# Small four-axis SCARA robot arm

## Who needs it
Builders of bench-top cells for small assembly, dispensing and pick-and-place. We sell through dealers, who install and repair the arm with hand tools.

## What it must do
- Carry 2 kg at 300 mm reach, with 150 mm of vertical stroke
- Work in to 130 mm from the base axis, or closer
- Swing at least ±100° at the shoulder and ±125° at the elbow
- Move at 360°/s on the three turning axes and 500 mm/s vertically
- Press with 150 N and turn a tool with 3 N m, continuously
- Repeat within ±0.05 mm in the plane
- Hold its load up when the power fails

## What it must fit
- Table: four M8 bolts on 100 × 137 mm
- Tools: 10 mm h7 shaft with a flat, 9 mm across
- Gripper supply on the arm: 12-pin M12 socket and two 4 mm air lines
- Our separate drive cabinet: 220 V single phase, 500 W of rated motor power

## Limits
- 16 kg, so that one person can mount it
- Standing part within 170 × 170 mm, without plugs; 650 mm high overall
- Dry indoor use, 5 to 40 °C
- ISO 10218-1 and IEC 60204-1. A control fault must not wind the arm round its own base.

## Service
A dealer must reach every drive on the arm without unplugging its cables.

## Volume and cost
- 200 a year
- Factory cost of 3,500 dollars without the cabinet, with tooling spread over three years

## Shop and suppliers
We mill, turn, grind, cut and bend sheet, weld and assemble. Suppliers cast, forge, extrude, mould, print, heat-treat and coat, and sell us motors, gears, bearings and electrical parts.

## Design

## What the two arm joints must carry

The payload is light; the pressing force is what loads the structure. A servo can give about three times its rated torque for a moment, so I size the arm for three times the 150 N push, 450 N at the tool shaft. The lift motor's full peak would press with about 570, so its driver must be limited to 0.74 N m, or 2.5 A, where the model still allows 3.3: 2π × 0.74 / 0.010 × 0.9 = 418 N, which the 30 N of shaft and payload bring to 448. Stretched out, that tilts the shoulder with 450 × 0.3 = 135 N m and the elbow with 450 × 0.125 = 56 N m.

The 0.125 comes from splitting the reach into 175 and 125 mm. Two equal links would reach in to 103 mm at 140° of fold, where mine reach 113. Both satisfy the 130 mm limit, but a 150 mm outer link raises the payload's inertia at the elbow by (150/125)² = 1.44. I keep it short.

Repeatability chooses the reducers. On a 300 mm arm, 0.05 mm is 34 seconds of arc. A planetary gearbox with 3 minutes of play would lose 0.26 mm. Strain wave gears have practically no play, and I buy them as bare component sets because complete units would eat into the cost aim. At 3,000 rpm a ratio of 50 gives exactly 360°/s.

The 500 W limit allows one 200 W motor and three of 100 W.

- **Shoulder:** 0.64 N m × 50 × 0.75 = 24 N m, on a size 20 set rated 25. I allow 5 kg of outer arm at 230 mm, and 3 kg of shaft and payload at 300 mm: 0.53 kg m². The 56 N m peak brings that to full speed in 0.06 s.
- **Elbow:** 0.32 × 50 × 0.75 = 12 N m, on a size 17 set rated 16, with a 34 N m peak for roughly 0.1 kg m².

One crossed roller bearing in each joint takes the tilting. At the shoulder the tilting puts 2 × 135 / 0.0468 = 5.8 kN on it and the push itself 0.45 more, against a rating of 9.12 kN; at the elbow it is 2.7 kN against 8.36.

The elbow motor could stand in the base and drive through a belt. That lightens the arm, but puts belt stretch between motor and tool, and needs a hollow link. I stand the motor directly over the elbow. The inner arm is then a plain 19 mm plate of 6061. At the edge of the shoulder hub it sees 126 N m on a section 79 × 19: 27 MPa.

Both joints are built alike. A C45 hub carries the bearing's inner ring, clamped by a ring nut, and the flexspline's whole boss lies on the hub's solid end. The cap ring's flange stands 0.15 mm off the housing, because the split outer ring may be 0.1 narrow and must still be clamped. Eight M5 screws hold the shoulder's flexspline: at 7.5 kN each and 0.15 friction, 108 N m. The elbow's six hold 64 N m.

A runaway shoulder carries ½ × 0.53 × 6.28² = 10 J, so software limits alone won't do. A post under the inner arm meets the base's crown at about 120°. Another, under the outer arm, meets the inner arm's flank at about 141°. Both are 42CrMo4 on M12 × 1 studs, cushioned by polyurethane sleeves.

## One shaft that both lifts and turns

A single shaft with crossed screw and spline grooves is compact, but it is a special part, and turning it also lifts it unless a second motor compensates. I use a standard 12 mm ball spline for the tool shaft, and a 12 × 10 ball screw 29 mm behind it. A carriage on the screw's nut holds the shaft's top in two bearings, so lift and roll stay independent.

The lift motor turns the screw through a 1 to 1 belt: 3,000 rpm × 10 mm is 500 mm/s. Its force is 2π × 0.32 / 0.010 × 0.9 = 181 N, which leaves 150 N after 30 N of shaft and payload. Setting the motor beside the screw also keeps the arm low. A spring-applied brake holds the load when power fails. Each end of the stroke has 2.5 mm of free travel before polyurethane buffers.

There is no guide rail. The spline guides the carriage, and a 150 N push makes a couple of 150 × 0.029 = 4.4 N m that shaft and nut must share.

For the roll, a hollow 50 to 1 gearhead round the shaft would be neat and expensive. A small 30 to 1 gearhead beside it, with an 18 to 30 tooth belt, gives the same 50. The driver is limited to 1.8 N m at the gearhead, which makes 3 N m at the tool. At the 4.2 N m peak the belt pulls 4.2 / 0.0143 = 293 N, and it bears 336.

Both motors sit on aluminium plates with slots that tension the belts, and aluminium posts lead their heat into the arm. I estimate a 26 K rise for the lift motor at its rated push.

The bearing pairs at screw, carriage and spline sleeve need their inner and outer spacing matched: equal at screw and sleeve, and 0.01 mm shorter inside at the carriage. I gauge the land in each housing and grind a spacer to it. That costs handwork, but at 200 a year it is cheaper than holding every land to microns.

## Cables that stay plugged in

Hollow joints would hide the cables, but need larger reducers and bearings. I lead three motor cables, three encoder cables, an earth wire, the gripper cable and two air tubes through a corrugated conduit from the base to a lid over the elbow. The lid stands on three steel columns, so it carries the conduit by itself and the covers need not.

That settles the covers. With the arm stretched, the front one lifts straight off past the conduit and bares both belt drives. The elbow cover wraps just under half of its barrel, so it rises 4 mm and slides out sideways beneath the conduit. A cover that wrapped much further would catch on the lid.

Cabinet cables end at a steel panel behind the base. Metal backshells clamp the screens of the power leads and the encoder trunk, and earth leads run from the panel to the base and to the outer arm. The roof of the base is slotted to the rear, so the whole harness can be built and tested on the bench and slid in.

## Making 200 a year

Three years make 600 arms, so each 6,000 dollars of tooling adds 10 dollars to an arm. A die-casting tool for the base would not pay. It is sand cast in A356 with walls of 8 mm and more, and its room narrows from the open rear by 1.5° a side so that the mould releases. Links, plates and bridge are milled 6061; joint parts are turned, mostly from C45. The two tall covers justify simple moulds in flame-retardant ABS, with the side screw holes drilled in a jig to avoid slides.

Each joint is assembled on the bench. The shoulder drive goes into the base and the inner arm onto it; the outer arm is built complete with its drives and the elbow hub, and then screwed to the inner arm. Harness and covers come last. A 4 mm pin through the inner arm finds the zero of either arm joint again after service.

## Check against the brief

- **Payload, reach, stroke:** 2 kg, 300 mm and 150 mm, met. The bare shaft ends 4 mm above the table, so a gripper's length comes off the usable stroke unless the arm stands on a riser.
- **Inner radius:** 113 mm, met up to 130° either side of straight ahead.
- **Swing:** ±115° and ±140° for each axis alone, met; 100° with 125° to the same side, missed by 15°. To spare conduit, base corners and plugs, the controller's limit in the model holds the elbow to 110° toward the same side from 85° of shoulder on. It must be changed to two steps: to 125° beyond 85° of shoulder, and to 110° beyond 100°. At 100° and 125° the tool shaft stands 175 × sin 100° + 125 × sin 225° = 84 mm beside the base's centre line, where the sockets reach 49, and the nose's centre is 94 mm from the conduit's, which leaves about 30 after their radii of 48 and 14. Other allowed poses come nearer: the nose's centre is 91 mm from the conduit's at 85° and 140°, and the shaft stands at 70 mm at 115° and 110°. In all three the outer arm is turned by 225°, so the conduit twists no further. Its sway at 100° and 125° is to be tested before release.
- **Speed:** 360°/s and 500 mm/s at rated motor speed, met. The roll takes a full second per turn, the price of its 50 to 1 ratio.
- **150 N and 3 N m:** the drives give both. Whether they do so continuously in 40 °C air, and how the ball nut bears its couple, is to be tested.
- **Repeatability:** to be tested.
- **Load held without power:** met by the lift brake: the load turns the screw with 30 × 0.010 / 2π = 0.05 N m, and a servo's holding brake is made for the motor's rated torque, here 0.32. It holds through the belt; if the belt breaks, the load can sink. At rest the belt pulls only 30 × 0.010 / (2π × 0.0095) = 5 N, so the brake can stay on the motor, and the manual has the shaft lowered or propped before anyone loosens the belt or reaches under the tool. The other axes have no brake, and can be pushed by hand.
- **Table, tool and gripper connections:** bolts on 100 × 137 mm, the 10 mm h7 shaft with its flat, 9 mm across, and two 4 mm air lines, met. The 12-pin socket isn't fully wired yet: its cable has nine cores of 0.2 mm² in the model, which leave three pins dead, and must get twelve. With ETFE insulation each is 0.95 mm across, and twelve make a bundle of 4.16 × 0.95 = 4.0 mm. A sheath of 0.5 mm brings that to 5 mm, the most that the two bends under the lid allow.
- **Supply:** 220 V and 500 W, met.
- **Mass:** 14 kg against 16, met.
- **Size:** 150 × 154 mm over foot and sockets, about 565 mm to the conduit's crown, and some 25 more with the shoulder swung right round, against 170 × 170 and 650 mm, met.
- **Environment:** motor temperature at 40 °C to be tested. The tool shaft has no bellows, so dry use is a real limit.
- **Standards:** to be tested together with the cabinet.
- **Control fault:** the posts stop both arm joints, and their strength is to be tested; the roll has no stop. The combined limit is in software alone, so a fault can still drive the folded arm into conduit or base. I estimate 75 to 137 N m in the elbow reducer, above its momentary rating of about 70 and above the 64 that its screws hold by friction, so after such a crash the manual has it inspected, along with the leads in the conduit, and its zero set again. That doesn't prevent the damage, so this stays open: the cabinet needs a second channel that watches both angles and takes the torque off before the arm hits. Only the posts keep the arm from winding round its base, so their bending and their threads in the arms must be worked out for the 10 J and the motor's push before they are tested.
- **Service:** met; both covers come off with the harness connected, and loops in the leads let the rear panel be drawn out to reach the shoulder motor.
- **Cost:** not costed; the parts list, with its share of the tooling, has to be priced against the 3,500 dollars before release. Bare gear sets, standard screw and spline, the sand-cast base and the external conduit serve it.



design.py (build123d, millimetres) builds the pieces and their assembly, and ends with product, the parts list, where each made piece names the folder of its shop programs. Its other words: bodies: what moves as one, the first standing still; joins: how the copies of a body hold; joints: a tree, each at 0 in the pose drawn; stops: copies that meet at the end of a range; loops: pins that close a linkage; couples: gears, screws, belts and cables; cables: drawn only; order: each copy with the way it comes from, and how far; show: about six seconds of the product at work; stands: false if it is held, hung or bolted down; mounted: what a wall, door or bench holds; along: threaded on before the wire is fixed; carries: the load of its use; yearly: how many are made in a year; spec: the ratings, loads, sizes and flows of such a product; drives: what moves each axis; tools: tool points with their payload; unit: two parts of one bought reducer or screw. Part 1 of 4:

FILE: design.py
"""Four-axis SCARA robot: 300 mm reach, 150 mm stroke, 2 kg payload."""
import functools
import math
from types import SimpleNamespace as Sizes

from build123d import *


# ---- Axes. Heights are above the table; on the outer arm x runs from the elbow to the quill.
INNER_LENGTH, OUTER_LENGTH = 175, 125
SHOULDER_RANGE, ELBOW_RANGE, ROLL_RANGE, STROKE = 115, 140, 360, 150
ELBOW_POSE, LIFT_POSE = 20, 13
LIFT_DOWN = STROKE - LIFT_POSE
OVERRUN = 2.5  # free travel from each end of the stroke to its buffers

# ---- Screws and fits
PITCH = {3: 0.5, 4: 0.7, 5: 0.8, 6: 1, 8: 1.25}
CLEARANCE = {3: 3.4, 4: 4.5, 5: 5.5, 6: 6.6, 8: 9}
COUNTERBORE = {3: 6, 4: 8, 5: 10, 6: 11}
COUNTERSINK = {3: 6.8, 6: 13.6}
HEAD = {3: (5.5, 3, 2.5), 4: (7, 4, 3), 5: (8.5, 5, 4), 6: (10, 6, 5), 8: (13, 8, 6)}  # ISO 4762: across, high, key
BUTTON_HEAD = {3: (5.7, 1.65, 2), 4: (7.6, 2.2, 2.5)}  # ISO 7380
RUN_OUT = 3  # pitches of drilled hole under a blind thread
RELIEF = 1.2  # width of the groove behind a turned thread
EDGE, LEAD_IN = 0.3, 0.5  # chamfers
ROUND = "round"  # marks a corner of a turned profile that has a radius in place of a chamfer
PILOT_PLAY, H7_PLAY = 0.04, 0.02  # off the diameter of a turned spigot, and of a ground one
SEAT_GRIP = 0.01  # an M7 seat grips a ball bearing's outer ring
PRELOAD = 0.01  # in the carriage's pair, the spacer between the inner rings is ground so much shorter than the gauged land between its outer rings
DOWEL_D, DOWEL_L, DOWEL_DEPTH, DOWEL_DRILL, DOWEL_CHIP_ROOM = 4, 10, 5.5, 3.8, 0.6
DRIVE_KEY = Sizes(w=3, length=16, shaft_depth=1.8, hub_depth=1.4)  # DIN 6885 A

# ---- Foot and base
BASE_REAR, BASE_FRONT = -87, 51
FOOT_T, FOOT_R = 9, 10
FOOT_W = 154
TABLE_BOLTS = [(x, y) for x in (-69, 31) for y in (-68.5, 68.5)]
FOOT_SCREWS = [(x, y) for x in (-62, 26) for y in (-38, 38)]
FOOT_DOWELS = [(-18, -38), (-18, 38)]
BASE_W = 122  # at the rear
BASE_DRAFT, ROOM_DRAFT = 1, 1.5  # cast with the open rear up
BASE_R, SHELF_Z, BASE_TOP = 5, 159, 172
CROWN_R, CROWN_BEVEL = 34, 4
BASE_WALL, BASE_FLOOR, BASE_ROOF, ROOM_R = 8, 10, 14, 8
ROOF_THREAD, PANEL_THREAD = 10.5, 9.5
BASE_EARTH, EARTH_POCKET_W, EARTH_POCKET_DEPTH = (-31, 165), 10, 5.5  # (y, z) of the casting's own earth screw, sunk behind the rear panel

# ---- Rear panel and junction board, as (y, z)
PANEL_T, PANEL_W, PANEL_LOW, PANEL_HIGH, PANEL_R = 2, 114, 10, BASE_TOP, 5
PANEL_SCREWS = [(y, z) for y in (-42, 42) for z in (14.5, 165)]
MOTOR_SOCKET_AT, ENCODER_SOCKET_AT, USER_SOCKET_AT, EARTH_AT = (33, 44), (33, 142), (-37, 58), (16, 67.5)
AIR_AT = [(-42, 33), (-27, 28.5)]
BOARD_W, BOARD_H, BOARD_T, BOARD_Z, BOARD_LIFT, BOARD_HOLE_D = 92, 46, 1.6, 98, 8, 3.2
BOARD_HOLES = [(u, v) for u in (-41, 41) for v in (-18, 18)]
CELL_AT, CELL_PEGS, CELL_PEG_D = (0, -1), [(-23.25, 6), (23.25, -6)], 2.6  # holder of an AA cell
BOARD_PLUGS = {"shoulder": -27, "elbow": -10, "roll": 7, "lift": 24}  # along the lower edge
BOARD_PLUG_MOUTH, BOARD_PLUG_H, TRUNK_AT, TRUNK_H = 22, 2.5, (-8, 15), 5.5
SOCKET = Sizes(flange=32, t=3, holes=24.6, shell=24, front=10, tail=14, pins=19)  # square-flange circular socket
BACKSHELL = Sizes(od=28, pitch=1, thread=5, room=2, grip=4)  # of metal, screwed onto each flange socket's tail
PIN_CIRCLE, EARTH_PIN = 5.2, 8  # from the motor socket's axis to its four power leads, and to its earth lead
USER_SOCKET = Sizes(thread=16, pitch=1.5, flange=20, front=4, tail=10, mate=12, core=8.4, nut=19)  # M12 A, 12 pins
UNION = Sizes(thread=10, pitch=1, hexagon=12, front=3, tail=14, tube=4, collar=7.5, nut=13)  # bulkhead union for 4 mm tube
NUT_T, EARTH_NUT_T = 3, 3.2
TERMINAL = Sizes(hole=4.3, ring=8, t=0.8, neck=7, sleeve=4.3, length=17)

# ---- Conduit
CONDUIT_X = -70
BLOCK_FRONT, BLOCK_W, BLOCK_H, BLOCK_CORNER, BLOCK_R = -51, 58, 10, 12, 1.5
BLOCK_SCREWS, BLOCK_SINK = [(-77, -22.5), (-77, 22.5)], 4.5
FITTING = Sizes(d=37, h=36, hexagon=34, neck=6, thread=28.3, pitch=25.4 / 16, stud=8, bore=23, socket=22, button=11, window=13.5)  # thread Pg 21
CONDUIT_D, CONDUIT_ROOT, CONDUIT_RIB, CONDUIT_PITCH = 28.5, 25.5, 3.6, 4.2
CONDUIT_ARCH = [(-76, 264), (-83, 345), (-75, 430), (-37, 504), (57, 551), (142, 508)]  # (x, z) of its centre line
BUSH = Sizes(od=25, flange=26.5, length=17)
BUNDLE_R, INSERT_H, INSERT_SEAT, INSERT_GRIP = 8.3, 6, 26.4, 0.6
INSERT_Z = FITTING.h - FITTING.socket - INSERT_H / 2
POWER, BRAKED_POWER = Sizes(d=4.8, finish="#d9661f plastic"), Sizes(d=5.5, finish="#d9661f plastic")  # four and six ETFE cores of 0.3 mm2, 1.2 across, screened
SIGNAL, AIR = Sizes(d=4.6, finish="#2f7d3a plastic"), Sizes(d=UNION.tube, finish="#2f6fc0 plastic")  # six ETFE cores of 0.14 mm2, 0.85 across, screened; and tube
TRUNK = Sizes(d=6.5, finish=SIGNAL.finish)  # five twisted pairs of the same cores, screened: the 5 V supply, and an RS-485 pair for each axis
LEADS = {name: Sizes(**vars(kind), angle=angle) for name, kind, angle in [  # each at its angle round the user cable
    ("user", Sizes(d=5, finish="grey plastic"), None), ("lift encoder", SIGNAL, 27), ("lift power", BRAKED_POWER, 69), ("first air", AIR, 137), ("second air", AIR, 171),
    ("earth", Sizes(d=2.5, finish="green-yellow plastic"), 200), ("elbow power", POWER, 232), ("elbow encoder", SIGNAL, 271), ("roll encoder", SIGNAL, 309), ("roll power", POWER, 348)]}
SOCKET_LEADS = [(lead, PIN_CIRCLE, 45 + 90 * k) for k, lead in enumerate((BRAKED_POWER, POWER, POWER, POWER))] + [(LEADS["earth"], EARTH_PIN, 90)]  # at the motor socket: radius and angle

# ---- Inner arm and stop posts
ARM_Z, ARM_T, ARM_EDGE = 198, 19, 1
SHOULDER_END_R, ELBOW_END_R = 40, 35
LONG_POST = Sizes(at=79, stem=18, stem_h=13, core=14, sleeve=19, sleeve_h=24, tip_r=3)
POST_STUD = Sizes(d=12, pitch=1, length=12, relief=10.6, relief_w=2, depth=13.6, drilled=15.5)  # each post is solid, and screws into its arm
POST_TIP, POST_FLATS, POST_FLATS_H, GLUE_PLAY = 9, 16, 7, 0.1  # the long post's core tapers along the crown's bevel, which leaves 5 of cushion; flats for a spanner
SHORT_POST = Sizes(at=71, stem=16, stem_h=7.5, core=12, sleeve=17, sleeve_h=17.5)
POST_SOCKET = Sizes(key=6, depth=6, pilot=6.2, drilled=8)  # for a hexagon key, in the short post's tip
POST_SPOT_D = 16  # a spot face over the short post's thread, open to the roll pulley's pocket
SLEEVE_GRIP = 0.4
POST_GROOVE = Sizes(under=2.5, w=3, deep=0.7)  # a ring in the sleeve's bore snaps into it

# ---- Servo motors: flange face at z = 0, shaft down
MOTOR_200 = Sizes(frame=60, across=79, flange=7, pilot=50, pilot_h=3, pcd=70, holes=4, shaft=11, shaft_l=30, key=4, key_depth=2.5, tip=4, length=84, brake=0)
MOTOR_100 = Sizes(frame=40, across=53, flange=5, pilot=30, pilot_h=2.5, pcd=46, holes=2, shaft=8, shaft_l=25, key=2, key_depth=1.2, tip=3, length=70, brake=0)
MOTOR_BRAKED = Sizes(**{**vars(MOTOR_100), "length": 108, "brake": 38, "key": 0})
ENCODER_L, KEY_L, KEY_AT, SHAFT_FLAT, SHAFT_FLAT_L, MOTOR_THREAD = 20, 10, 5.6, 0.5, 20, 10.5
FLAT_ANGLES = (0, 90)  # of a pulley's two set screws, and of the flats under them
PLUG = Sizes(w=10, out=9, h=14, grip=0.06, deep=3, apart=12, below=36, entry=6.5)
TONGUES = {"power": (5, 9), "encoder": (7, 6)}  # wide and high: neither plug enters the other's socket

# ---- Arm joints: z runs from the inner arm's face into the drive
HUB_D, HUB_SINK, HUB_PCD, HUB_SCREWS, HUB_THREAD, HUB_SCREW_SINK = 40, 3, 28, 6, 8.5, 7
ROLLER = Sizes(w=10, roller=3.8, z=11)
RING_NUT = Sizes(pitch=0.75, wall=5, t=4, pins=4, pin=2.5, pin_depth=2.5)  # on the hub's own thread; it clamps the inner ring, and has holes for a pin socket
HUB_RELIEF = Sizes(w=1.5, deep=0.55, under=1)  # behind that thread; it reaches under the inner ring, so that the nut clamps a ring of the least width too
CUP_CLEAR, CUP_PILOT = 1, 3  # the hub's end face, which seats the flexspline, stands so far beyond the nut; and its pilot beyond that
CAP_DRAW = 0.15  # gap under the cap ring's flange: its screws pull the spigot onto the split outer ring, whose width is 0 / -0.1
# Each flange has two reamed holes: one dowels the housing to its link, and a 4 mm pin through the inner arm enters the other at the joint's zero
SEAL = Sizes(bore=HUB_D, od=52, w=7, z=1)
CAP_GAP, CAP_Z, CAP_SCREWS, CAP_SINK = 0.6, 9, 8, 3.5
RING_T, WASHER_T, M3_THREAD, CUP_THREAD = 2, 2, 8.2, 10
NUT_Z = ROLLER.z + ROLLER.w
RELIEF_Z, CUP_Z = NUT_Z - HUB_RELIEF.under, NUT_Z + RING_NUT.t + CUP_CLEAR
ORING_CORD, ORING_DEPTH, ORING_WIDTH = 1, 0.75, 1.35  # every O-ring lies inside its circle of screws
CAP_FACE, CAP_GLAND = CAP_Z - CAP_DRAW, 0.8  # the flange's face, and the room for its O-ring
ADAPTER_GAP, ELBOW_PILOT_H = 0.3, 7
SPLINE_SCREWS, SPLINE_SCREW_L, SPLINE_SCREW_GRIP, SHAFT_SHORT, FLANGE_SCREWS = 12, 20, 13.5, 0.3, 8
SHOULDER = Sizes(od=70, w=7.5, pcd=62, cup=21.3, pd=50.8, room=53, boss=32, bore=16, boss_pcd=24, boss_screws=8, hub=20.9, hub_h=4.7, motor=MOTOR_200,
                 flange=100, flange_z=(15, 26), flange_pcd=90, flange_screw=5, body=80, adapter=79.5, dowel_angle=-157.5, zero_angle=-22.5,
                 roller=Sizes(bore=35, od=60, pitch=46.8), cap=75, cap_bore=50, cap_pcd=67)
ELBOW = Sizes(od=60, w=6.5, pcd=54, cup=21.4, pd=43.18, room=46, boss=27.2, bore=11, boss_pcd=19, boss_screws=6, hub=18.8, hub_h=4.6, motor=MOTOR_100,
              flange=86, flange_z=(6, 13), flange_pcd=79, flange_screw=3, body=70, adapter=66, dowel_angle=0, zero_angle=180,
              roller=Sizes(bore=30, od=55, pitch=42.1), cap=72, cap_bore=45, cap_pcd=63)  # strain wave size 17
for joint in (SHOULDER, ELBOW):
    joint.seat = CUP_Z + joint.cup  # of the circular spline
    joint.rim = joint.seat + joint.w / 2
    joint.boss_h = 0.084 * joint.pd
    joint.spline_ring = joint.room + ORING_CORD  # bore of the O-rings on the circular spline's faces
    joint.gland = joint.spline_ring + 2 * ORING_CORD
    joint.motor_z = joint.seat + SHAFT_SHORT + joint.motor.shaft_l
    joint.spacer = joint.motor_z - joint.motor.pilot_h - LEAD_IN - (joint.seat + joint.w + joint.hub_h)
RATIO = 50

# ---- Outer arm and covers
PLATE_Z, SEAM_Z, PLATE_TOP, COVER_TOP, TOWER_TOP = 230, 235.5, 246, 394, 499
PLATE_T = PLATE_TOP - PLATE_Z
PLATE_M3, PLATE_M4, PLATE_STUD, COVER_THREAD = 7.2, 9.5, 7.2, 6.2  # depths of thread
BARREL_R, WAIST_R, FLANK_X, FLANK_R, NOSE_X = 46, 6, 42, 10, 119
NOSE_R = 48  # half the width
TOWER_X, TOWER_R, TOWER_EDGE, COVER_EDGE = 91, 31.5, 4, 2
COVER_WALL, COVER_PLAY, COVER_BLEND = 2.5, 0.3, 1
COVER_DRAFT = 0.55
WAIST_X, FAR_SEAM, LAP, LAP_PLAY = 28.5, 126, 3, 0.2  # the two covers lap in the near waist, and at this angle on the barrel's far side
COVER_LIFT, COVER_WAY = 4, 212  # the elbow cover rises so far to free its ear, and leaves at this angle
COVER_SCREWS, COVER_SCREW_Z = (47.5, 100.5), 241
FRONT_SEAM_SCREW, ELBOW_SEAM_SCREW = 100, 135  # angles of each cover's screw beside the far seam
LID_D, LID_T, LID_COLUMN_R, LID_COLUMN_AF = 83.2, 8, 37.5, 7
LID_FLAT, LID_CORNER = 36, 4  # its front is cut back, so that both belt drives lift out past it
LID_COLUMN_ANGLES = (60, 180, 300)
LID_SOCKET, LID_UNIONS = (31, 102), [(33.5, 134), (33.5, 160)]  # radius and angle
COVER_EAR = Sizes(r=37, angles=(-77, 77), w=9.4, recess=10)  # each cover has one ear, screwed into a recess of the lid
ARM_EARTH, ARM_EARTH_WAY = (0, -38.3), 165

# ---- Quill, boss and roll drive
TIP_Z, TOOL_D, TOOL_GROOVE, TOOL_GROOVE_W, QUILL_D = 141, 10, 26, 1.1, 12
TOOL_FLAT = Sizes(across=9, start=3, length=20)  # clocks the tool, and is the roll's zero
COLLAR_D, COLLAR_T, COLLAR_TOP, TOOL_L = 27, 5, 196.5, 46
BOSS_D, BOSS_Z, SLEEVE_HEAD, SLEEVE_HEAD_R, SLEEVE_Z = 50, 223, 35, 3, 213.5
COLLAR_GROOVE = 3.2  # takes the collar's set screws
BOSS_FLANGE, BOSS_RECESS, BOSS_FLANGE_T, BOSS_PCD, BOSS_LAND, BOSS_SCREWS = 69, 69.5, 4, 62, 39, 4
THIN = Sizes(bore=30, od=42, w=7)  # a matched pair of angular contact bearings 71806, back to back
THIN_Z = (224, 238)
SPLINE_NUT = Sizes(d=23, h=35, z=215, tracks=12.6, groove=1.2)
KEYWAY_ANGLE, KEYWAY_TOP = 90, 242.5  # the sleeve's keyway runs out into a cross hole
SLEEVE_TOP, SLEEVE_BORE, SLEEVE_PCD, SLEEVE_SCREWS, SLEEVE_LAND, SHIELD_D = 255, 13.5, 19, 4, 33.4, 41
GROOVE_5GT = Sizes(flank=2.54, offset=1.03, bottom=1.32, tip=0.51)  # radii; each flank's centre lies on the rim, by the offset beyond the groove's middle; 1.97 deep
ROLL_BELT = Sizes(pitch=5, w=12, teeth=52, back=0.9, land=0.57, depth=2, groove=GROOVE_5GT, z=253.5)  # 5GT
ROLL_PULLEY = Sizes(belt=ROLL_BELT, teeth=18, bore=10, flange=32, face=13.4, hub=22, hub_h=7, keyed=True)
QUILL_TEETH, QUILL_PULLEY_FACE, QUILL_PULLEY_TOP, PULLEY_DRAW = 30, 13, 259.7, 0.7  # the last is the gap between its web and the sleeve, which stays open on the narrowest pair of bearings
GEARHEAD = Sizes(h=38, shaft=10, shaft_l=36, key_at=13, ratio=30, cup=28)  # strain wave size 11, on the 100 W motor's flange
ROLL_POCKET_D, ROLL_POCKET_DEPTH = 38, 2  # in the arm, under the roll pulley

# ---- Lift and roll motors: each stands on a plate and a post of aluminium, which lead its heat into the arm
MOTOR_Y, MOTOR_Z, MOTOR_PLATE_T, MOTOR_PLATE_X, MOTOR_PLATE_R = 21.5, 282, 6, 58.5, 4
MOTOR_SLACK, MOTOR_TAKE_UP = 3, 1.5  # the plate slides so far forward and back
PLATE_SCREWS, PLATE_SCREW_L, PLATE_WASHER = [(32, 27), (86.5, 40)], 45, (9, 0.8)
MOTOR_PLATE_CORNERS = [(38.5, 1.5), (78.5, 1.5), (78.5, 35), (93.5, 35), (93.5, 44.5), (41.5, 44.5), (31.5, 31.5), (24.5, 31.5), (24.5, 22.5), (38.5, 22.5)]
MOTOR_POST_HOLLOW = [(39, 28), (50, 39), (66, 39)]  # clear of the pulley's flange wherever the plate stands
MOTOR_POST_CORNERS = [(27.5, 22.5), (39, 22.5), *MOTOR_POST_HOLLOW, (72, 36.5), (91, 35), (91, 44.5), (40, 44.5), (27.5, 29)]
MOTOR_POST_H, MOTOR_POST_R, MOTOR_POST_BLEND = MOTOR_Z - MOTOR_PLATE_T - PLATE_TOP, 2, 6.5
POST_SCREW = (75.5, 40.5)  # holds the post from under the arm, where its head shows

# ---- Lift
SCREW_X, SCREW_D, LEAD, SCREW_END = 96, 12, 10, 8
BALL_NUT = Sizes(d=24, h=30, flange=41, t=6, flat=26, pcd=32, sink=3.2)
GROOVE_3M = Sizes(flank=1.55, offset=0.55, bottom=0.88, tip=0.3)
LIFT_BELT = Sizes(pitch=3, w=9, teeth=49, back=0.8, land=0.38, depth=1.28, groove=GROOVE_3M, z=270.5)  # HTD 3M
LIFT_PULLEY = Sizes(belt=LIFT_BELT, teeth=20, bore=SCREW_END, flange=23, face=10.2, hub=0, hub_h=0, keyed=False)  # without a hub, so that either belt passes between it and the quill pulley
PULLEY_FLANGE = 1.2
for pulley in (LIFT_PULLEY, ROLL_PULLEY):
    pulley.mid = pulley.hub_h + PULLEY_FLANGE + pulley.face / 2
    pulley.h = pulley.hub_h + 2 * PULLEY_FLANGE + pulley.face
    pulley.set_z = pulley.hub_h / 2 or pulley.mid
ANGULAR, FLOATING = Sizes(bore=10, od=19, w=5), Sizes(bore=8, od=19, w=6)  # bearings 7800 and 698
BEARING_LAND, SPACER_D, SPACER_PLAY = 16, 13, 0.1
LOCK_NUT = Sizes(across=16, h=7, nose=SPACER_D, nose_h=1, set_z=4, set_angle=90)  # its nose bears on the inner ring alone
DECK_Z, DECK_TOP, BRIDGE_REAR, BRIDGE_FRONT, BRIDGE_W, BRIDGE_BOSS = 284.5, 296.5, 89, 114, 88, 13
LEG_REAR, LEG_FRONT, LEG_T, DECK_SWEEP = 98, 122, 9, (23, 33)  # between these widths the deck sweeps forward to its legs
BRIDGE_R, BRIDGE_BLEND, CARRIAGE_BLEND = 2, 10.5, 6.5
LEG_Y = (BRIDGE_W - LEG_T) / 2
LEG_SCREW_X, LEG_DOWEL_X, LEG_THREAD, LEG_SCREW_SINK = 107.5, 117.5, 11.5, 5.5
BUFFER_D, BUFFER_T, BUFFER_SINK, BUFFER_Y = 10, 6, 3, 16.5
BUFFER_GAP = BUFFER_T - BUFFER_SINK + OVERRUN  # at the ends of the stroke, to the deck and to the top plate
CARRIAGE_T, CARRIAGE_R, CARRIAGE_REAR = BALL_NUT.h - BALL_NUT.t, 15, 14
CARRIAGE_Z = DECK_TOP + BUFFER_GAP + LIFT_DOWN
COLUMN_D, COLUMN_END, COLUMN_X, COLUMN_Y, COLUMN_SINK, COLUMN_THREAD = 8, 7.9, 108.5, 22.5, 2, 11.5
TOP_PLATE_T, TOP_PLATE_R, TOP_PLATE_EAR = 6, 14, 5
TOP_PLATE_Z = CARRIAGE_Z + BALL_NUT.h + LIFT_POSE + BUFFER_GAP
COLUMN_L = TOP_PLATE_Z - DECK_TOP + 2 * COLUMN_SINK

UP, DOWN = (Align.CENTER, Align.CENTER, Align.MIN), (Align.CENTER, Align.CENTER, Align.MAX)
OVER = Rot(180, 0, 0)


# ---- Helpers
def polar(radius, angle):
    return radius * math.cos(math.radians(angle)), radius * math.sin(math.radians(angle))


def circle_of(pcd, count, start=0):
    return [polar(pcd / 2, start + 360 * k / count) for k in range(count)]


def at(points, z, under=False):
    """Places on a face at height z, for holes and screws that enter from above or from underneath."""
    return [Pos(x, y, z) * (OVER if under else Location()) for x, y in points]


def corners_at(sketch, points):
    return [v for v in sketch.vertices() if any(math.dist((v.X, v.Y), p) < 0.01 for p in points)]


def outline(profile):
    """The corners (radius, z) of a turned profile given as (diameter, z), (diameter, z, chamfer) or (diameter, z, radius, ROUND)."""
    corners, points = [Vector(p[0] / 2, p[1]) for p in profile], []
    for k, corner in enumerate(corners):
        if len(profile[k]) == 2:
            points.append(corner)
        else:
            points += [corner + (other - corner).normalized() * profile[k][2] for other in (corners[k - 1], corners[(k + 1) % len(corners)])]
    return [(p.X, p.Y) for p in points]


def half_section(profile):
    with BuildSketch(Plane.XZ) as section:
        Polygon(*outline([p[:2] if ROUND in p else p for p in profile]), align=None)
        for d, z, radius, _ in (p for p in profile if ROUND in p):
            fillet(corners_at(section, [(d / 2, z)]), radius)
    return section.sketch


def tube_profile(od, bore, length, edge=EDGE):
    return [(bore, 0, edge), (od, 0, edge), (od, length, edge), (bore, length, edge)]


def blind(d, depth):
    Cylinder(d / 2, depth, align=DOWN, mode=Mode.SUBTRACT)


def tapped(size, depth):
    blind(size, depth)
    blind(size - PITCH[size], depth + RUN_OUT * PITCH[size])


def dowel_hole():
    blind(DOWEL_D, DOWEL_DEPTH)
    blind(DOWEL_DRILL, DOWEL_DEPTH + DOWEL_CHIP_ROOM)


def bored(d, depth, lead_in=LEAD_IN):
    blind(d, depth)
    Cone(d / 2, d / 2 + lead_in, lead_in, align=DOWN, mode=Mode.SUBTRACT)


def counterbored(size, sink, through):
    blind(COUNTERBORE[size], sink)
    blind(CLEARANCE[size], through)


def thread(d, pitch, start, end, male=False):
    return {"male": male, "d": d, "pitch": pitch, "from": list(start), "to": list(end)}


# ---- Base
def base_half_width(x):
    return BASE_W / 2 - (x - BASE_REAR) * math.tan(math.radians(BASE_DRAFT))


def base_plan(z, corner, inset=0, rear=BASE_REAR):
    with BuildSketch(Plane.XY.offset(z)) as plan:
        Polygon(*[(x, side * (base_half_width(x) - inset)) for x, side in ((rear, -1), (BASE_FRONT, -1), (BASE_FRONT, 1), (rear, 1))], align=None)
        fillet(plan.vertices().group_by(Axis.X)[-1], corner)
    return plan.sketch


def base_room(rear=BASE_REAR):
    low, high, grow = FOOT_T + BASE_FLOOR, BASE_TOP - BASE_ROOF, 2 * math.tan(math.radians(ROOM_DRAFT))
    with BuildPart() as room:
        for x in (rear, BASE_FRONT - BASE_WALL):
            with BuildSketch(Plane.YZ.offset(x)):
                with Locations((0, (low + high) / 2)):
                    Rectangle(BASE_W - 2 * BASE_WALL - grow * (x - BASE_REAR), high - low - grow * (x - BASE_REAR))
        loft(ruled=True)
        fillet([e for e in room.edges() if e.center().X > rear + 1], ROOM_R)
    return room.part


BASE_EARTH_SEAT = Location(Plane((BASE_REAR + EARTH_POCKET_DEPTH, *BASE_EARTH), x_dir=(0, 0, -1), z_dir=(-1, 0, 0)))
SHOULDER_DOWEL, ELBOW_DOWEL = polar(SHOULDER.flange_pcd / 2, -SHOULDER.dowel_angle), polar(ELBOW.flange_pcd / 2, ELBOW.dowel_angle)  # the shoulder's drive is turned over


def make_base():
    room = base_room(BASE_REAR - 1)
    with BuildPart() as base:
        extrude(base_plan(FOOT_T, BASE_R), SHELF_Z - FOOT_T)
        loft([base_plan(SHELF_Z, CROWN_R), base_plan(BASE_TOP, CROWN_R - CROWN_BEVEL, CROWN_BEVEL)], ruled=True)  # the long post swings over the shelf and stops on the crown
        add(room, mode=Mode.SUBTRACT)
        with Locations((0, 0, BASE_TOP)):  # seat of the shoulder drive
            bored(SHOULDER.body, BASE_ROOF + 2 * ROOM_R)
        with BuildSketch(Plane.XY.offset(BASE_TOP)):  # open to the rear, so that the finished harness slides in; block and panel cover it
            with Locations((BASE_REAR, 0)):
                SlotCenterToCenter(2 * (CONDUIT_X - BASE_REAR), BUSH.od)
        extrude(amount=-BASE_ROOF - ROOM_R, mode=Mode.SUBTRACT)
        with BuildSketch(Plane.YZ.offset(BASE_REAR)):  # room for the earth terminal
            with Locations((BASE_EARTH[0], BASE_EARTH[1] - TERMINAL.length / 2)):
                SlotCenterToCenter(TERMINAL.length, EARTH_POCKET_W, rotation=90)
        extrude(amount=EARTH_POCKET_DEPTH, mode=Mode.SUBTRACT)
        with Locations(BASE_EARTH_SEAT):
            tapped(4, PANEL_THREAD)
        with Locations(at([SHOULDER_DOWEL], BASE_TOP)):
            dowel_hole()
        with Locations(at(circle_of(SHOULDER.flange_pcd, FLANGE_SCREWS), BASE_TOP)):
            tapped(SHOULDER.flange_screw, ROOF_THREAD)
        with Locations(at(BLOCK_SCREWS, BASE_TOP)):
            tapped(4, ROOF_THREAD)
        with Locations(at(FOOT_SCREWS, FOOT_T, under=True)):
            blind(6, BASE_FLOOR + ROOM_R)
        with Locations(at(FOOT_DOWELS, FOOT_T, under=True)):
            dowel_hole()
        with Locations([Location((BASE_REAR, y, z), (0, -90, 0)) for y, z in PANEL_SCREWS]):
            tapped(4, PANEL_THREAD)
    return base.part


def foot_plan():
    with BuildSketch() as plan:
        with Locations(((BASE_REAR + BASE_FRONT) / 2, 0)):
            RectangleRounded(BASE_FRONT - BASE_REAR, FOOT_W, FOOT_R)
    return plan.sketch


def make_foot():
    with BuildPart() as foot:
        extrude(foot_plan(), FOOT_T)
        with Locations(at(TABLE_BOLTS, FOOT_T)):
            blind(CLEARANCE[8], FOOT_T)
        with Locations(at(FOOT_DOWELS, FOOT_T)):
            dowel_hole()
        with Locations(at(FOOT_SCREWS, 0, under=True)):
            CounterSinkHole(CLEARANCE[6] / 2, COUNTERSINK[6] / 2, FOOT_T, 90)
    return foot.part


def socket_screws(centre):
    return [(centre[0] + u * SOCKET.holes / 2, centre[1] + v * SOCKET.holes / 2) for u in (-1, 1) for v in (-1, 1)]


def panel_holes():
    """(diameter, y, z) of every hole in the rear panel."""
    return ([(CLEARANCE[4], *p) for p in (*PANEL_SCREWS, EARTH_AT)] + [(SOCKET.shell + 0.5, *p) for p in (MOTOR_SOCKET_AT, ENCODER_SOCKET_AT)]
            + [(USER_SOCKET.thread + 0.3, *USER_SOCKET_AT)] + [(UNION.thread + 0.3, *p) for p in AIR_AT] + [(CLEARANCE[3], u, BOARD_Z + v) for u, v in BOARD_HOLES]
            + [(CLEARANCE[3], *p) for centre in (MOTOR_SOCKET_AT, ENCODER_SOCKET_AT) for p in socket_screws(centre)])


def make_rear_panel():
    with BuildPart() as panel:
        with BuildSketch():
            with Locations((0, (PANEL_LOW + PANEL_HIGH) / 2)):
                RectangleRounded(PANEL_W, PANEL_HIGH - PANEL_LOW, PANEL_R)
            for d, *place in panel_holes():
                with Locations(tuple(place)):
                    Circle(d / 2, mode=Mode.SUBTRACT)
        extrude(amount=PANEL_T)
    return panel.part


def make_junction_board():
    with BuildPart() as board:
        Box(BOARD_W, BOARD_H, BOARD_T, align=UP)
        with Locations(at(BOARD_HOLES, BOARD_T)):
            blind(BOARD_HOLE_D, BOARD_T)
        with Locations(Pos(*CELL_AT)), Locations(at(CELL_PEGS, BOARD_T)):
            blind(CELL_PEG_D, BOARD_T)
    return board.part


def block_plan():
    with BuildSketch() as plan:
        with Locations(((BASE_REAR + BLOCK_FRONT) / 2, 0)):
            Rectangle(BLOCK_FRONT - BASE_REAR, BLOCK_W)
        chamfer(plan.vertices().group_by(Axis.X)[-1], BLOCK_CORNER)
        fillet(plan.vertices(), BLOCK_R)
    return plan.sketch


def make_conduit_block():
    with BuildPart() as block:
        extrude(block_plan(), BLOCK_H)
        with Locations((CONDUIT_X, 0, BLOCK_H)):
            blind(FITTING.thread, BLOCK_H)  # Pg 21
        with Locations(at(BLOCK_SCREWS, BLOCK_H)):
            counterbored(4, BLOCK_SINK, BLOCK_H)
    return block.part


# ---- Arm joints
def housing_profile(j):
    low, high = j.flange_z
    mouth = j.roller.od + 2 * ORING_WIDTH
    inside = [(j.od, j.rim, EDGE), (j.od, j.seat), (j.gland, j.seat), (j.gland, j.seat - ORING_DEPTH), (j.room, j.seat - ORING_DEPTH), (j.room, NUT_Z), (j.roller.od, NUT_Z),
              (j.roller.od, CAP_FACE + CAP_GLAND, EDGE), (mouth, CAP_FACE + CAP_GLAND), (mouth, CAP_Z)]
    if j is SHOULDER:
        return inside + [(j.cap, CAP_Z, EDGE), (j.cap, low), (j.flange, low, LEAD_IN), (j.flange, high, EDGE), (j.body - PILOT_PLAY, high), (j.body - PILOT_PLAY, j.rim, LEAD_IN)]
    step = high + ELBOW_PILOT_H  # the elbow's flange hangs round its cap ring as a skirt
    return inside + [(j.cap + 0.6, CAP_Z), (j.cap + 0.6, low), (j.flange, low, LEAD_IN), (j.flange, high, EDGE), (j.body - PILOT_PLAY, high), (j.body - PILOT_PLAY, step, LEAD_IN), (j.adapter, step), (j.adapter, j.rim, EDGE)]


def flange_screws(j):
    return circle_of(j.flange_pcd, FLANGE_SCREWS, 0 if j is SHOULDER else 180 / FLANGE_SCREWS)


def reamed_holes(j):
    return [polar(j.flange_pcd / 2, angle) for angle in (j.dowel_angle, j.zero_angle)]


def make_housing(j):
    with BuildPart() as housing:
        revolve(half_section(housing_profile(j)), Axis.Z)
        with Locations(at(flange_screws(j), j.flange_z[1])):
            blind(CLEARANCE[j.flange_screw], j.flange_z[1] - j.flange_z[0])
        with Locations(at(reamed_holes(j), j.flange_z[1])):
            blind(DOWEL_D, j.flange_z[1] - j.flange_z[0])
        with Locations(at(circle_of(j.cap_pcd, CAP_SCREWS), CAP_Z, under=True)):
            tapped(3, M3_THREAD)
        with Locations(at(circle_of(j.pcd, SPLINE_SCREWS), j.seat)):
            tapped(3, M3_THREAD)
    return housing.part


def make_shoulder_housing():
    return make_housing(SHOULDER)


def make_elbow_housing():
    return make_housing(ELBOW)


def cap_profile(j):
    spigot = j.roller.od - PILOT_PLAY
    return [(SEAL.od, CAP_GAP, LEAD_IN), (j.cap, CAP_GAP, LEAD_IN), (j.cap, CAP_FACE, EDGE), (spigot, CAP_FACE), (spigot, ROLLER.z, EDGE), (j.cap_bore, ROLLER.z), (j.cap_bore, SEAL.z + SEAL.w), (SEAL.od, SEAL.z + SEAL.w)]


def make_cap_ring(j):
    with BuildPart() as cap:
        revolve(half_section(cap_profile(j)), Axis.Z)
        with Locations(at(circle_of(j.cap_pcd, CAP_SCREWS), CAP_GAP, under=True)):
            counterbored(3, CAP_SINK, CAP_Z)
    return cap.part


def make_shoulder_cap_ring():
    return make_cap_ring(SHOULDER)


def make_elbow_cap_ring():
    return make_cap_ring(ELBOW)


def hub_profile(j):
    pilot = j.bore - PILOT_PLAY
    return [(0, -HUB_SINK), (HUB_D - PILOT_PLAY, -HUB_SINK, 1), (HUB_D - PILOT_PLAY, ROLLER.z, EDGE), (j.roller.bore, ROLLER.z), (j.roller.bore, CUP_Z, LEAD_IN), (pilot, CUP_Z),
            (pilot, CUP_Z + CUP_PILOT, LEAD_IN), (0, CUP_Z + CUP_PILOT)]


HUB_DOWEL = polar(HUB_PCD / 2, 90)


def make_hub(j):
    """The flexspline's whole boss lies on its solid end face."""
    with BuildPart() as hub:
        revolve(half_section(hub_profile(j)), Axis.Z)
        with BuildSketch(Plane.XY.offset(RELIEF_Z)):
            Circle(HUB_D / 2)
            Circle(j.roller.bore / 2 - HUB_RELIEF.deep, mode=Mode.SUBTRACT)
        extrude(amount=HUB_RELIEF.w, mode=Mode.SUBTRACT)
        with Locations(at(circle_of(HUB_PCD, HUB_SCREWS), -HUB_SINK, under=True)):
            tapped(5, HUB_THREAD)
        with Locations(at([HUB_DOWEL], -HUB_SINK, under=True)):
            dowel_hole()
        with Locations(at(circle_of(j.boss_pcd, j.boss_screws), CUP_Z)):
            tapped(5, CUP_THREAD)
    return hub.part


def make_shoulder_hub():
    return make_hub(SHOULDER)


def make_elbow_hub():
    return make_hub(ELBOW)


def ring_nut_profile(j):
    return tube_profile(j.roller.bore + 2 * RING_NUT.wall, j.roller.bore, RING_NUT.t, 0.2)


def ring_nut_holes(j):
    return circle_of(j.roller.bore + RING_NUT.wall, RING_NUT.pins)


def make_ring_nut(j):
    """Set with threadlocker, to 60 N m at the shoulder and 35 at the elbow: about 12 and 8 kN on the inner ring."""
    with BuildPart() as nut:
        revolve(half_section(ring_nut_profile(j)), Axis.Z)
        with Locations(at(ring_nut_holes(j), RING_NUT.t)):
            blind(RING_NUT.pin, RING_NUT.pin_depth)
    return nut.part


def make_shoulder_ring_nut():
    return make_ring_nut(SHOULDER)


def make_elbow_ring_nut():
    return make_ring_nut(ELBOW)


def ring_profile(j):
    return tube_profile(j.boss, j.bore - 1, RING_T)


def make_washer_ring(j):
    with BuildPart() as ring:
        revolve(half_section(ring_profile(j)), Axis.Z)
        with Locations(at(circle_of(j.boss_pcd, j.boss_screws), RING_T)):
            blind(CLEARANCE[5], RING_T)
    return ring.part


def make_shoulder_washer_ring():
    return make_washer_ring(SHOULDER)


def make_elbow_washer_ring():
    return make_washer_ring(ELBOW)


def adapter_profile(j):
    lip, face, mouth = j.rim + ADAPTER_GAP, j.seat + j.w, j.motor.pilot + 2 * ORING_WIDTH
    return [(j.od, lip, LEAD_IN), (j.adapter, lip, EDGE), (j.adapter, j.motor_z, LEAD_IN), (mouth, j.motor_z), (mouth, j.motor_z - ORING_DEPTH), (j.motor.pilot, j.motor_z - ORING_DEPTH, EDGE),
            (j.motor.pilot, face + 2), (j.room, face + 2), (j.room, face + ORING_DEPTH), (j.gland, face + ORING_DEPTH), (j.gland, face), (j.od, face)]


def motor_screws(m):
    return circle_of(m.pcd, m.holes, 45)


def make_adapter(j):
    with BuildPart() as adapter:
        revolve(half_section(adapter_profile(j)), Axis.Z)
        with Locations(at(circle_of(j.pcd, SPLINE_SCREWS), j.motor_z)):
            counterbored(3, j.motor_z - j.seat - SPLINE_SCREW_GRIP, j.motor_z - j.seat - j.w)
        with Locations(at(motor_screws(j.motor), j.motor_z)):
            tapped(4, MOTOR_THREAD)
    return adapter.part


def make_shoulder_adapter():
    return make_adapter(SHOULDER)


def make_elbow_adapter():
    return make_adapter(ELBOW)


def spacer_profile(j):
    return tube_profile(j.motor.shaft + 4, j.motor.shaft + 0.2, j.spacer)


def end_washer_profile(j):
    return tube_profile(j.motor.shaft + 6, CLEARANCE[j.motor.tip], WASHER_T)


def make_turned(profile):
    with BuildPart() as piece:
        revolve(half_section(profile), Axis.Z)
    return piece.part


def make_shoulder_spacer():
    return make_turned(spacer_profile(SHOULDER))


def make_elbow_spacer():
    return make_turned(spacer_profile(ELBOW))


def make_shoulder_end_washer():
    return make_turned(end_washer_profile(SHOULDER))


def make_elbow_end_washer():
    return make_turned(end_washer_profile(ELBOW))


# ---- Inner arm and stop posts
def inner_arm_plan():
    side = math.degrees(math.acos((SHOULDER_END_R - ELBOW_END_R) / INNER_LENGTH))
    (ax, ay), (bx, by) = polar(SHOULDER_END_R, side), polar(ELBOW_END_R, side)
    with BuildSketch() as plan:
        with BuildLine():
            ThreePointArc((ax, ay), (-SHOULDER_END_R, 0), (ax, -ay))
            Line((ax, -ay), (INNER_LENGTH + bx, -by))
            ThreePointArc((INNER_LENGTH + bx, -by), (INNER_LENGTH + ELBOW_END_R, 0), (INNER_LENGTH + bx, by))
            Line((INNER_LENGTH + bx, by), (ax, ay))
        make_face()
    return plan.sketch


ZERO_HOLES = [polar(SHOULDER.flange_pcd / 2, -SHOULDER.zero_angle), (INNER_LENGTH - ELBOW.flange_pcd / 2, 0)]


def make_inner_arm():
    with BuildPart() as arm:
        extrude(inner_arm_plan(), ARM_T)
        chamfer(arm.edges().filter_by(Plane.XY), ARM_EDGE)
        for face in (OVER, Pos(INNER_LENGTH, 0, ARM_T)):  # the shoulder's hub sits underneath, the elbow's on top
            with Locations(face):
                bored(HUB_D, HUB_SINK)
                with Locations(at([HUB_DOWEL], -HUB_SINK)):
                    dowel_hole()
                with Locations(at(circle_of(HUB_PCD, HUB_SCREWS), -ARM_T, under=True)):
                    counterbored(5, HUB_SCREW_SINK, ARM_T)
        with Locations(at([(LONG_POST.at, 0)], 0, under=True)):
            blind(POST_STUD.d, POST_STUD.depth)
            blind(POST_STUD.d - POST_STUD.pitch, POST_STUD.drilled)
        with Locations(at(ZERO_HOLES, ARM_T)):
            blind(DOWEL_D, ARM_T)
    return arm.part


def stem_and_stud(p):
    return [(p.core, -p.stem_h), (p.stem, -p.stem_h, EDGE), (p.stem, 0, EDGE), (POST_STUD.d, 0), (POST_STUD.d, POST_STUD.length, 0.7), (0, POST_STUD.length)]


def stud_relief():
    with BuildSketch() as relief:
        Circle(POST_STUD.d / 2)
        Circle(POST_STUD.relief / 2, mode=Mode.SUBTRACT)
    return relief.sketch


def post_sleeve_profile(p):
    bore, ring, high = p.core - SLEEVE_GRIP, p.core - 2 * POST_GROOVE.deep, p.sleeve_h - POST_GROOVE.under
    low = high - POST_GROOVE.w
    return [(bore, 0), (p.sleeve, 0, 1), (p.sleeve, p.sleeve_h), (bore, p.sleeve_h), (bore, high), (ring, high - LEAD_IN), (ring, low + LEAD_IN), (bore, low)]


TAPER_Z, TIP_END = BASE_TOP - ARM_Z, 0.5 - LONG_POST.stem_h - LONG_POST.sleeve_h  # under the arm
LONG_POST_PROFILE = [(0, TIP_END), (POST_TIP, TIP_END), (LONG_POST.core, TAPER_Z), *stem_and_stud(LONG_POST)]
SHORT_END = 0.5 - SHORT_POST.stem_h - SHORT_POST.sleeve_h
SHORT_POST_PROFILE = [(0, SHORT_END), (SHORT_POST.core, SHORT_END, LEAD_IN), *stem_and_stud(SHORT_POST)]
LONG_SLEEVE_PROFILE = [(d, z + LONG_POST.stem_h + LONG_POST.sleeve_h, *edge) for d, z, *edge in [
    (POST_TIP + GLUE_PLAY, TIP_END - 0.5), (LONG_POST.sleeve, TIP_END - 0.5, LONG_POST.tip_r, ROUND), (LONG_POST.sleeve, -LONG_POST.stem_h),
    (LONG_POST.core + GLUE_PLAY, -LONG_POST.stem_h), (LONG_POST.core + GLUE_PLAY, TAPER_Z), (POST_TIP + GLUE_PLAY, TIP_END)]]


def make_long_post():
    with BuildPart() as post:
        revolve(half_section(LONG_POST_PROFILE), Axis.Z)
        extrude(stud_relief(), POST_STUD.relief_w, mode=Mode.SUBTRACT)
        with Locations([(0, side * POST_FLATS, -LONG_POST.stem_h) for side in (-1, 1)]):
            Box(LONG_POST.stem, POST_FLATS, POST_FLATS_H, align=UP, mode=Mode.SUBTRACT)
    return post.part


def make_short_post():
    """Set with threadlocker, to 20 N m."""
    with BuildPart() as post:
        revolve(half_section(SHORT_POST_PROFILE), Axis.Z)
        extrude(stud_relief(), POST_STUD.relief_w, mode=Mode.SUBTRACT)
        with BuildSketch(Plane.XY.offset(-SHORT_POST.stem_h - POST_GROOVE.under)):
            Circle(SHORT_POST.stem / 2)
            Circle(SHORT_POST.core / 2 - POST_GROOVE.deep, mode=Mode.SUBTRACT)
        extrude(amount=-POST_GROOVE.w, mode=Mode.SUBTRACT)
        with Locations(Pos(0, 0, SHORT_END) * OVER):
            blind(POST_SOCKET.pilot, POST_SOCKET.drilled)
        hex_socket(SHORT_END + POST_SOCKET.depth, POST_SOCKET.key, POST_SOCKET.depth)
    return post.part


def make_long_post_sleeve():
    return make_turned(LONG_SLEEVE_PROFILE)


def make_short_post_sleeve():
    return make_turned(post_sleeve_profile(SHORT_POST))


# ---- Outer arm
def outer_plan(inset=0.0, z=0.0):
    """A barrel over the elbow, a waist, two flanks and a round nose."""
    flank = Vector(FLANK_X, NOSE_R - FLANK_R)
    a, b = BARREL_R + WAIST_R, FLANK_R + WAIST_R
    waist = Vector(polar(a, math.degrees(math.atan2(flank.Y, flank.X) + math.acos((a * a + flank.length ** 2 - b * b) / (2 * a * flank.length)))))
    leaves, joins = waist.normalized() * (BARREL_R - inset), flank + (waist - flank).normalized() * (FLANK_R - inset)
    with BuildSketch(Plane.XY.offset(z)) as plan:
        with BuildLine():
            RadiusArc((NOSE_X + NOSE_R - inset, 0), (NOSE_X, NOSE_R - inset), inset - NOSE_R)
            Line((NOSE_X, NOSE_R - inset), (FLANK_X, NOSE_R - inset))
            RadiusArc((FLANK_X, NOSE_R - inset), joins, inset - FLANK_R)
            RadiusArc(joins, leaves, WAIST_R + inset)
            RadiusArc(leaves, (inset - BARREL_R, 0), inset - BARREL_R)
            mirror(about=Plane.XZ)
        make_face()
    return plan.sketch


def tower_plan(inset, z):
    with BuildSketch(Plane.XY.offset(z)) as plan:
        with Locations(((TOWER_X + OUTER_LENGTH) / 2, 0)):
            SlotCenterToCenter(OUTER_LENGTH - TOWER_X, 2 * (TOWER_R - inset))
    return plan.sketch


def both_sides(*points):
    return [(x, side * y) for side in (1, -1) for x, y in points]


def front_cover_screws(z, inset=0.0):
    return [Location((x, side * (NOSE_R - inset), z), (-90 * side, 0, 0)) for side in (-1, 1) for x in COVER_SCREWS] + radial(BARREL_R - inset, z, [FRONT_SEAM_SCREW])


def elbow_cover_screws(z, inset=0.0):
    return radial(BARREL_R - inset, z, [ELBOW_SEAM_SCREW])


LID_COLUMNS = [polar(LID_COLUMN_R, angle) for angle in LID_COLUMN_ANGLES]
BOSS_HOLES = [(OUTER_LENGTH + x, y) for x, y in circle_of(BOSS_PCD, BOSS_SCREWS)]

EAR_SCREWS = [polar(COVER_EAR.r, angle) for angle in COVER_EAR.angles]
ROLL_POCKET = (MOTOR_PLATE_X + (MOTOR_SLACK - MOTOR_TAKE_UP) / 2, -MOTOR_Y)
PLATE_INSET, ELBOW_PASSAGE = COVER_WALL + COVER_PLAY, ELBOW.adapter + 1


def make_outer_arm():
    with BuildPart() as plate:
        extrude(outer_plan(), SEAM_Z - PLATE_Z, dir=(0, 0, 1))
        chamfer(plate.edges().group_by(Axis.Z)[0], ARM_EDGE)
        extrude(outer_plan(PLATE_INSET), PLATE_T, dir=(0, 0, 1))  # the covers slip over this step
        with Locations(OVER):
            bored(ELBOW.body, ELBOW_PILOT_H + LEAD_IN)
            blind(ELBOW_PASSAGE, PLATE_T)
        with Locations((OUTER_LENGTH, 0, PLATE_T)):
            CounterBoreHole(BOSS_D / 2, BOSS_RECESS / 2, BOSS_FLANGE_T, PLATE_T)
        with Locations(at(BOSS_HOLES, PLATE_T - BOSS_FLANGE_T), at(flange_screws(ELBOW), 0, under=True)):
            tapped(3, PLATE_M3)
        with Locations(at(LID_COLUMNS, PLATE_T)):
            tapped(4, PLATE_STUD)
        with Locations(at([*both_sides(*PLATE_SCREWS), ARM_EARTH], PLATE_T)):
            tapped(4, PLATE_M4)
        with Locations(at(both_sides(POST_SCREW), PLATE_T)):
            blind(CLEARANCE[4], PLATE_T)
        with Locations(at([ROLL_POCKET], PLATE_T)):
            blind(ROLL_POCKET_D, ROLL_POCKET_DEPTH)
        with Locations(at(both_sides((LEG_DOWEL_X, LEG_Y)), PLATE_T), at([ELBOW_DOWEL], 0, under=True)):
            dowel_hole()
        with Locations(at(both_sides((LEG_SCREW_X, LEG_Y)), 0, under=True)):
            counterbored(5, LEG_SCREW_SINK, PLATE_T)
        with Locations((SHORT_POST.at, 0, PLATE_T)):
            CounterBoreHole(POST_STUD.d / 2, POST_SPOT_D / 2, ROLL_POCKET_DEPTH, PLATE_T)
        with Locations(front_cover_screws(COVER_SCREW_Z - PLATE_Z, PLATE_INSET), elbow_cover_screws(COVER_SCREW_Z - PLATE_Z, PLATE_INSET)):
            tapped(3, COVER_THREAD)
    return plate.part


def cover_body(inset):
    roof = COVER_TOP - SEAM_Z - inset
    with BuildPart() as tower:
        extrude(tower_plan(inset, roof), TOWER_TOP - COVER_TOP, taper=COVER_DRAFT)
        fillet(tower.edges().group_by(Axis.Z)[-1], TOWER_EDGE - inset)
    with BuildPart() as hood:
        extrude(outer_plan(inset), roof, taper=COVER_DRAFT)
        fillet(hood.edges().group_by(Axis.Z)[-1], COVER_BLEND if inset else COVER_EDGE)
        add(tower.part)
        fillet(hood.faces().filter_by(Plane.XY).sort_by(Axis.Z)[1].inner_wires()[0].edges(), COVER_BLEND + inset)
    return hood.part


def ears_plan(width, z):
    """From each ear's screw out past the rim."""
    with BuildSketch(Plane.XY.offset(z)) as plan:
        for angle in COVER_EAR.angles:
            with Locations(Rot(0, 0, angle) * Pos(COVER_EAR.r + width / 2, 0)):
                SlotCenterToCenter(width, width)
    return plan.sketch


def lid_plan(out=0.0, z=0.0):
    with BuildSketch(Plane.XY.offset(z)) as plan:
        Circle(LID_D / 2 + out)
        with Locations((LID_FLAT + out, 0)):
            Rectangle(LID_D, LID_D, align=(Align.MIN, Align.CENTER), mode=Mode.SUBTRACT)
        fillet(plan.vertices().group_by(Axis.X)[-1], LID_CORNER + out)
    return plan.sketch


def cover_room():
    inside, opening, ears = cover_body(COVER_WALL), lid_plan(COVER_PLAY, COVER_TOP - SEAM_Z), ears_plan(COVER_EAR.w, COVER_TOP - SEAM_Z)
    with BuildPart() as room:
        add(inside)
        extrude(opening, -LID_T)  # the lid stands flush in it
        extrude(ears, -COVER_WALL, mode=Mode.SUBTRACT)
        with Locations(at(EAR_SCREWS, COVER_TOP - SEAM_Z)):
            Cylinder(CLEARANCE[3] / 2, COVER_WALL, align=DOWN)
    return room.part


def behind_seams(ahead):
    """The elbow cover's side of both seams, which lean toward it by the draft."""
    reach = 2 * BARREL_R
    with BuildPart() as side:
        with BuildSketch():
            Polygon((WAIST_X, -reach), (WAIST_X, 0), (0, 0), polar(reach, FAR_SEAM), (-reach, -reach), align=None)
            offset(amount=ahead, kind=Kind.INTERSECTION)
        extrude(amount=TOWER_TOP - SEAM_Z, taper=COVER_DRAFT)
    return side.part


def cover_lap(play):
    """The inner half of wall and roof, to the end of the lap."""
    behind = behind_seams(LAP + play / 2)
    with BuildPart() as lap:
        extrude(outer_plan((COVER_WALL - play) / 2), COVER_TOP - SEAM_Z - COVER_WALL / 2, taper=COVER_DRAFT)
        add(behind, mode=Mode.INTERSECT)
    return lap.part


def elbow_shell():
    skin, behind, tongue, room = cover_body(0), behind_seams(-LAP_PLAY / 2), cover_lap(-LAP_PLAY), cover_room()
    with BuildPart() as shell:
        add(skin)
        add(behind, mode=Mode.INTERSECT)
        add(tongue)
        add(room, mode=Mode.SUBTRACT)
    return shell.part


def make_elbow_cover():
    """It wraps half of the barrel, so it comes off sideways, under the conduit, while lid and harness stay in place. It stands on the arm's step, and is screwed to arm and lid."""
    shell = elbow_shell()
    with BuildPart() as cover:
        add(shell)
        with Locations(elbow_cover_screws(COVER_SCREW_Z - SEAM_Z)):
            blind(CLEARANCE[3], 2 * COVER_WALL)
    return cover.part


def front_shell():
    skin, behind, rebate, room = cover_body(0), behind_seams(LAP_PLAY / 2), cover_lap(LAP_PLAY), cover_room()
    with BuildPart() as shell:
        add(skin)
        add([behind, rebate, room], mode=Mode.SUBTRACT)
    return shell.part


def make_front_cover():
    """With the arm stretched it lifts off past lid and conduit, and bares both belts and their motors while the harness stays plugged in."""
    shell = front_shell()
    with BuildPart() as cover:
        add(shell)
        with Locations(front_cover_screws(COVER_SCREW_Z - SEAM_Z)):
            blind(CLEARANCE[3], 2 * COVER_WALL)
    return cover.part


def make_lid():
    plan, recesses = lid_plan(), ears_plan(COVER_EAR.recess, LID_T)
    with BuildPart() as lid:
        extrude(plan, LID_T)
        Hole(FITTING.thread / 2)  # Pg 21
        extrude(recesses, -COVER_WALL, mode=Mode.SUBTRACT)
        with Locations(at(EAR_SCREWS, LID_T)):
            blind(3, LID_T)
        with Locations(at(LID_COLUMNS, LID_T)):
            CounterSinkHole(CLEARANCE[3] / 2, COUNTERSINK[3] / 2, LID_T, 90)
        with Locations(at([polar(*LID_SOCKET)], LID_T)):
            blind(USER_SOCKET.thread, LID_T)
        with Locations(at([polar(*p) for p in LID_UNIONS], LID_T)):
            blind(UNION.thread, LID_T)
    return lid.part


def relief_d(size):
    return size - 1.4 * PITCH[size]


def make_pillar(across, height, size, stud, top, depth):
    """A hexagon pillar with a stud underneath and a thread in its top."""
    with BuildPart() as pillar:
        with BuildSketch():
            RegularPolygon(across / 2, 6, major_radius=False)
        extrude(amount=height)
        revolve(half_section([(0, -stud), (size, -stud, EDGE), (size, -RELIEF), (relief_d(size), -RELIEF), (relief_d(size), 0), (0, 0)]), Axis.Z)
        with Locations((0, 0, height)):
            tapped(top, depth)
    return pillar.part


LID_COLUMN = (LID_COLUMN_AF, COVER_TOP - LID_T - PLATE_TOP, 4, 6, 3, M3_THREAD)


def make_lid_column():
    return make_pillar(*LID_COLUMN)


def motor_post_plan():
    """A wall round the outer side of the pulley."""
    with BuildSketch() as plan:
        Polygon(*MOTOR_POST_CORNERS, align=None)
        fillet(corners_at(plan, MOTOR_POST_HOLLOW), MOTOR_POST_BLEND)
        fillet(corners_at(plan, MOTOR_POST_CORNERS), MOTOR_POST_R)
    return plan.sketch


def make_motor_post():
    """For the lift; turned over, it serves the roll."""
    with BuildPart() as post:
        extrude(motor_post_plan(), MOTOR_POST_H)
        with Locations(at(PLATE_SCREWS, MOTOR_POST_H)):
            blind(CLEARANCE[4], MOTOR_POST_H)
        with Locations(at([POST_SCREW], MOTOR_POST_H), at([POST_SCREW], 0, under=True)):
            tapped(4, MOTOR_THREAD)
    return post.part


MOTOR_PLATE_AXIS, MOTOR_SLOTS = (MOTOR_PLATE_X, MOTOR_Y), [((x - MOTOR_SLACK, y), (x + MOTOR_TAKE_UP, y)) for x, y in PLATE_SCREWS]
MOTOR_PLATE_HOLES = [(MOTOR_PLATE_X + x, MOTOR_Y + y) for x, y in motor_screws(MOTOR_100)]


def motor_plate_plan():
    with BuildSketch() as plan:
        Polygon(*MOTOR_PLATE_CORNERS, align=None)
        fillet(plan.vertices(), MOTOR_PLATE_R)
    return plan.sketch


def make_motor_plate():
    """For the lift; turned over, it serves the roll."""
    with BuildPart() as plate:
        extrude(motor_plate_plan(), MOTOR_PLATE_T)
        with BuildSketch():
            with Locations([((a[0] + b[0]) / 2, a[1]) for a, b in MOTOR_SLOTS]):
                SlotCenterToCenter(MOTOR_SLACK + MOTOR_TAKE_UP, CLEARANCE[4])
        extrude(amount=MOTOR_PLATE_T, mode=Mode.SUBTRACT)
        with Locations(at([MOTOR_PLATE_AXIS], MOTOR_PLATE_T), at([MOTOR_PLATE_AXIS], 0, under=True)):
            bored(MOTOR_100.pilot, MOTOR_PLATE_T, EDGE)
        with Locations(at(MOTOR_PLATE_HOLES, MOTOR_PLATE_T)):
            blind(4, MOTOR_PLATE_T)
    return plate.part


# ---- Quill boss and roll drive; z = 0 is the underside of each
BOSS_SEAT = THIN.od - SEAT_GRIP
BOSS_H, BOSS_SHOULDERS = PLATE_TOP - BOSS_Z, (THIN_Z[0] + THIN.w - BOSS_Z, THIN_Z[1] - BOSS_Z)


def boss_profile(stock=0.0):
    """stock: what is left on both seats and their shoulders, which are ground in one holding."""
    seat, low, high, body, flange_z = BOSS_SEAT - 2 * stock, BOSS_SHOULDERS[0] - stock, BOSS_SHOULDERS[1] + stock, BOSS_D - PILOT_PLAY, BOSS_H - BOSS_FLANGE_T
    return [(seat, 0, LEAD_IN + stock), (body, 0, 1), (body, flange_z), (BOSS_FLANGE, flange_z, LEAD_IN), (BOSS_FLANGE, BOSS_H, EDGE),
            (seat, BOSS_H, LEAD_IN + stock), (seat, high), (BOSS_LAND, high), (BOSS_LAND, low), (seat, low)]


def make_quill_boss():
    with BuildPart() as boss:
        revolve(half_section(boss_profile()), Axis.Z)
        with Locations(at(circle_of(BOSS_PCD, BOSS_SCREWS), BOSS_H)):
            blind(CLEARANCE[3], BOSS_FLANGE_T)
    return boss.part


SLEEVE_PROFILE = [(d, z - SLEEVE_Z, *edge) for d, z, *edge in [
    (SPLINE_NUT.d, SLEEVE_Z, EDGE), (SLEEVE_HEAD, SLEEVE_Z, SLEEVE_HEAD_R, ROUND), (SLEEVE_HEAD, BOSS_Z - 0.5), (SHIELD_D, BOSS_Z - 0.5), (SHIELD_D, THIN_Z[0] - 0.5), (SLEEVE_LAND, THIN_Z[0] - 0.5), (SLEEVE_LAND, THIN_Z[0]),
    (THIN.bore, THIN_Z[0]), (THIN.bore, THIN_Z[1] + THIN.w), (THIN.bore - PILOT_PLAY, THIN_Z[1] + THIN.w + 0.5), (THIN.bore - PILOT_PLAY, SLEEVE_TOP, LEAD_IN),
    (SLEEVE_BORE, SLEEVE_TOP), (SLEEVE_BORE, SPLINE_NUT.z + SPLINE_NUT.h), (SPLINE_NUT.d, SPLINE_NUT.z + SPLINE_NUT.h)]]
SET_ANGLES = (60, 150)  # two set screws at a right angle
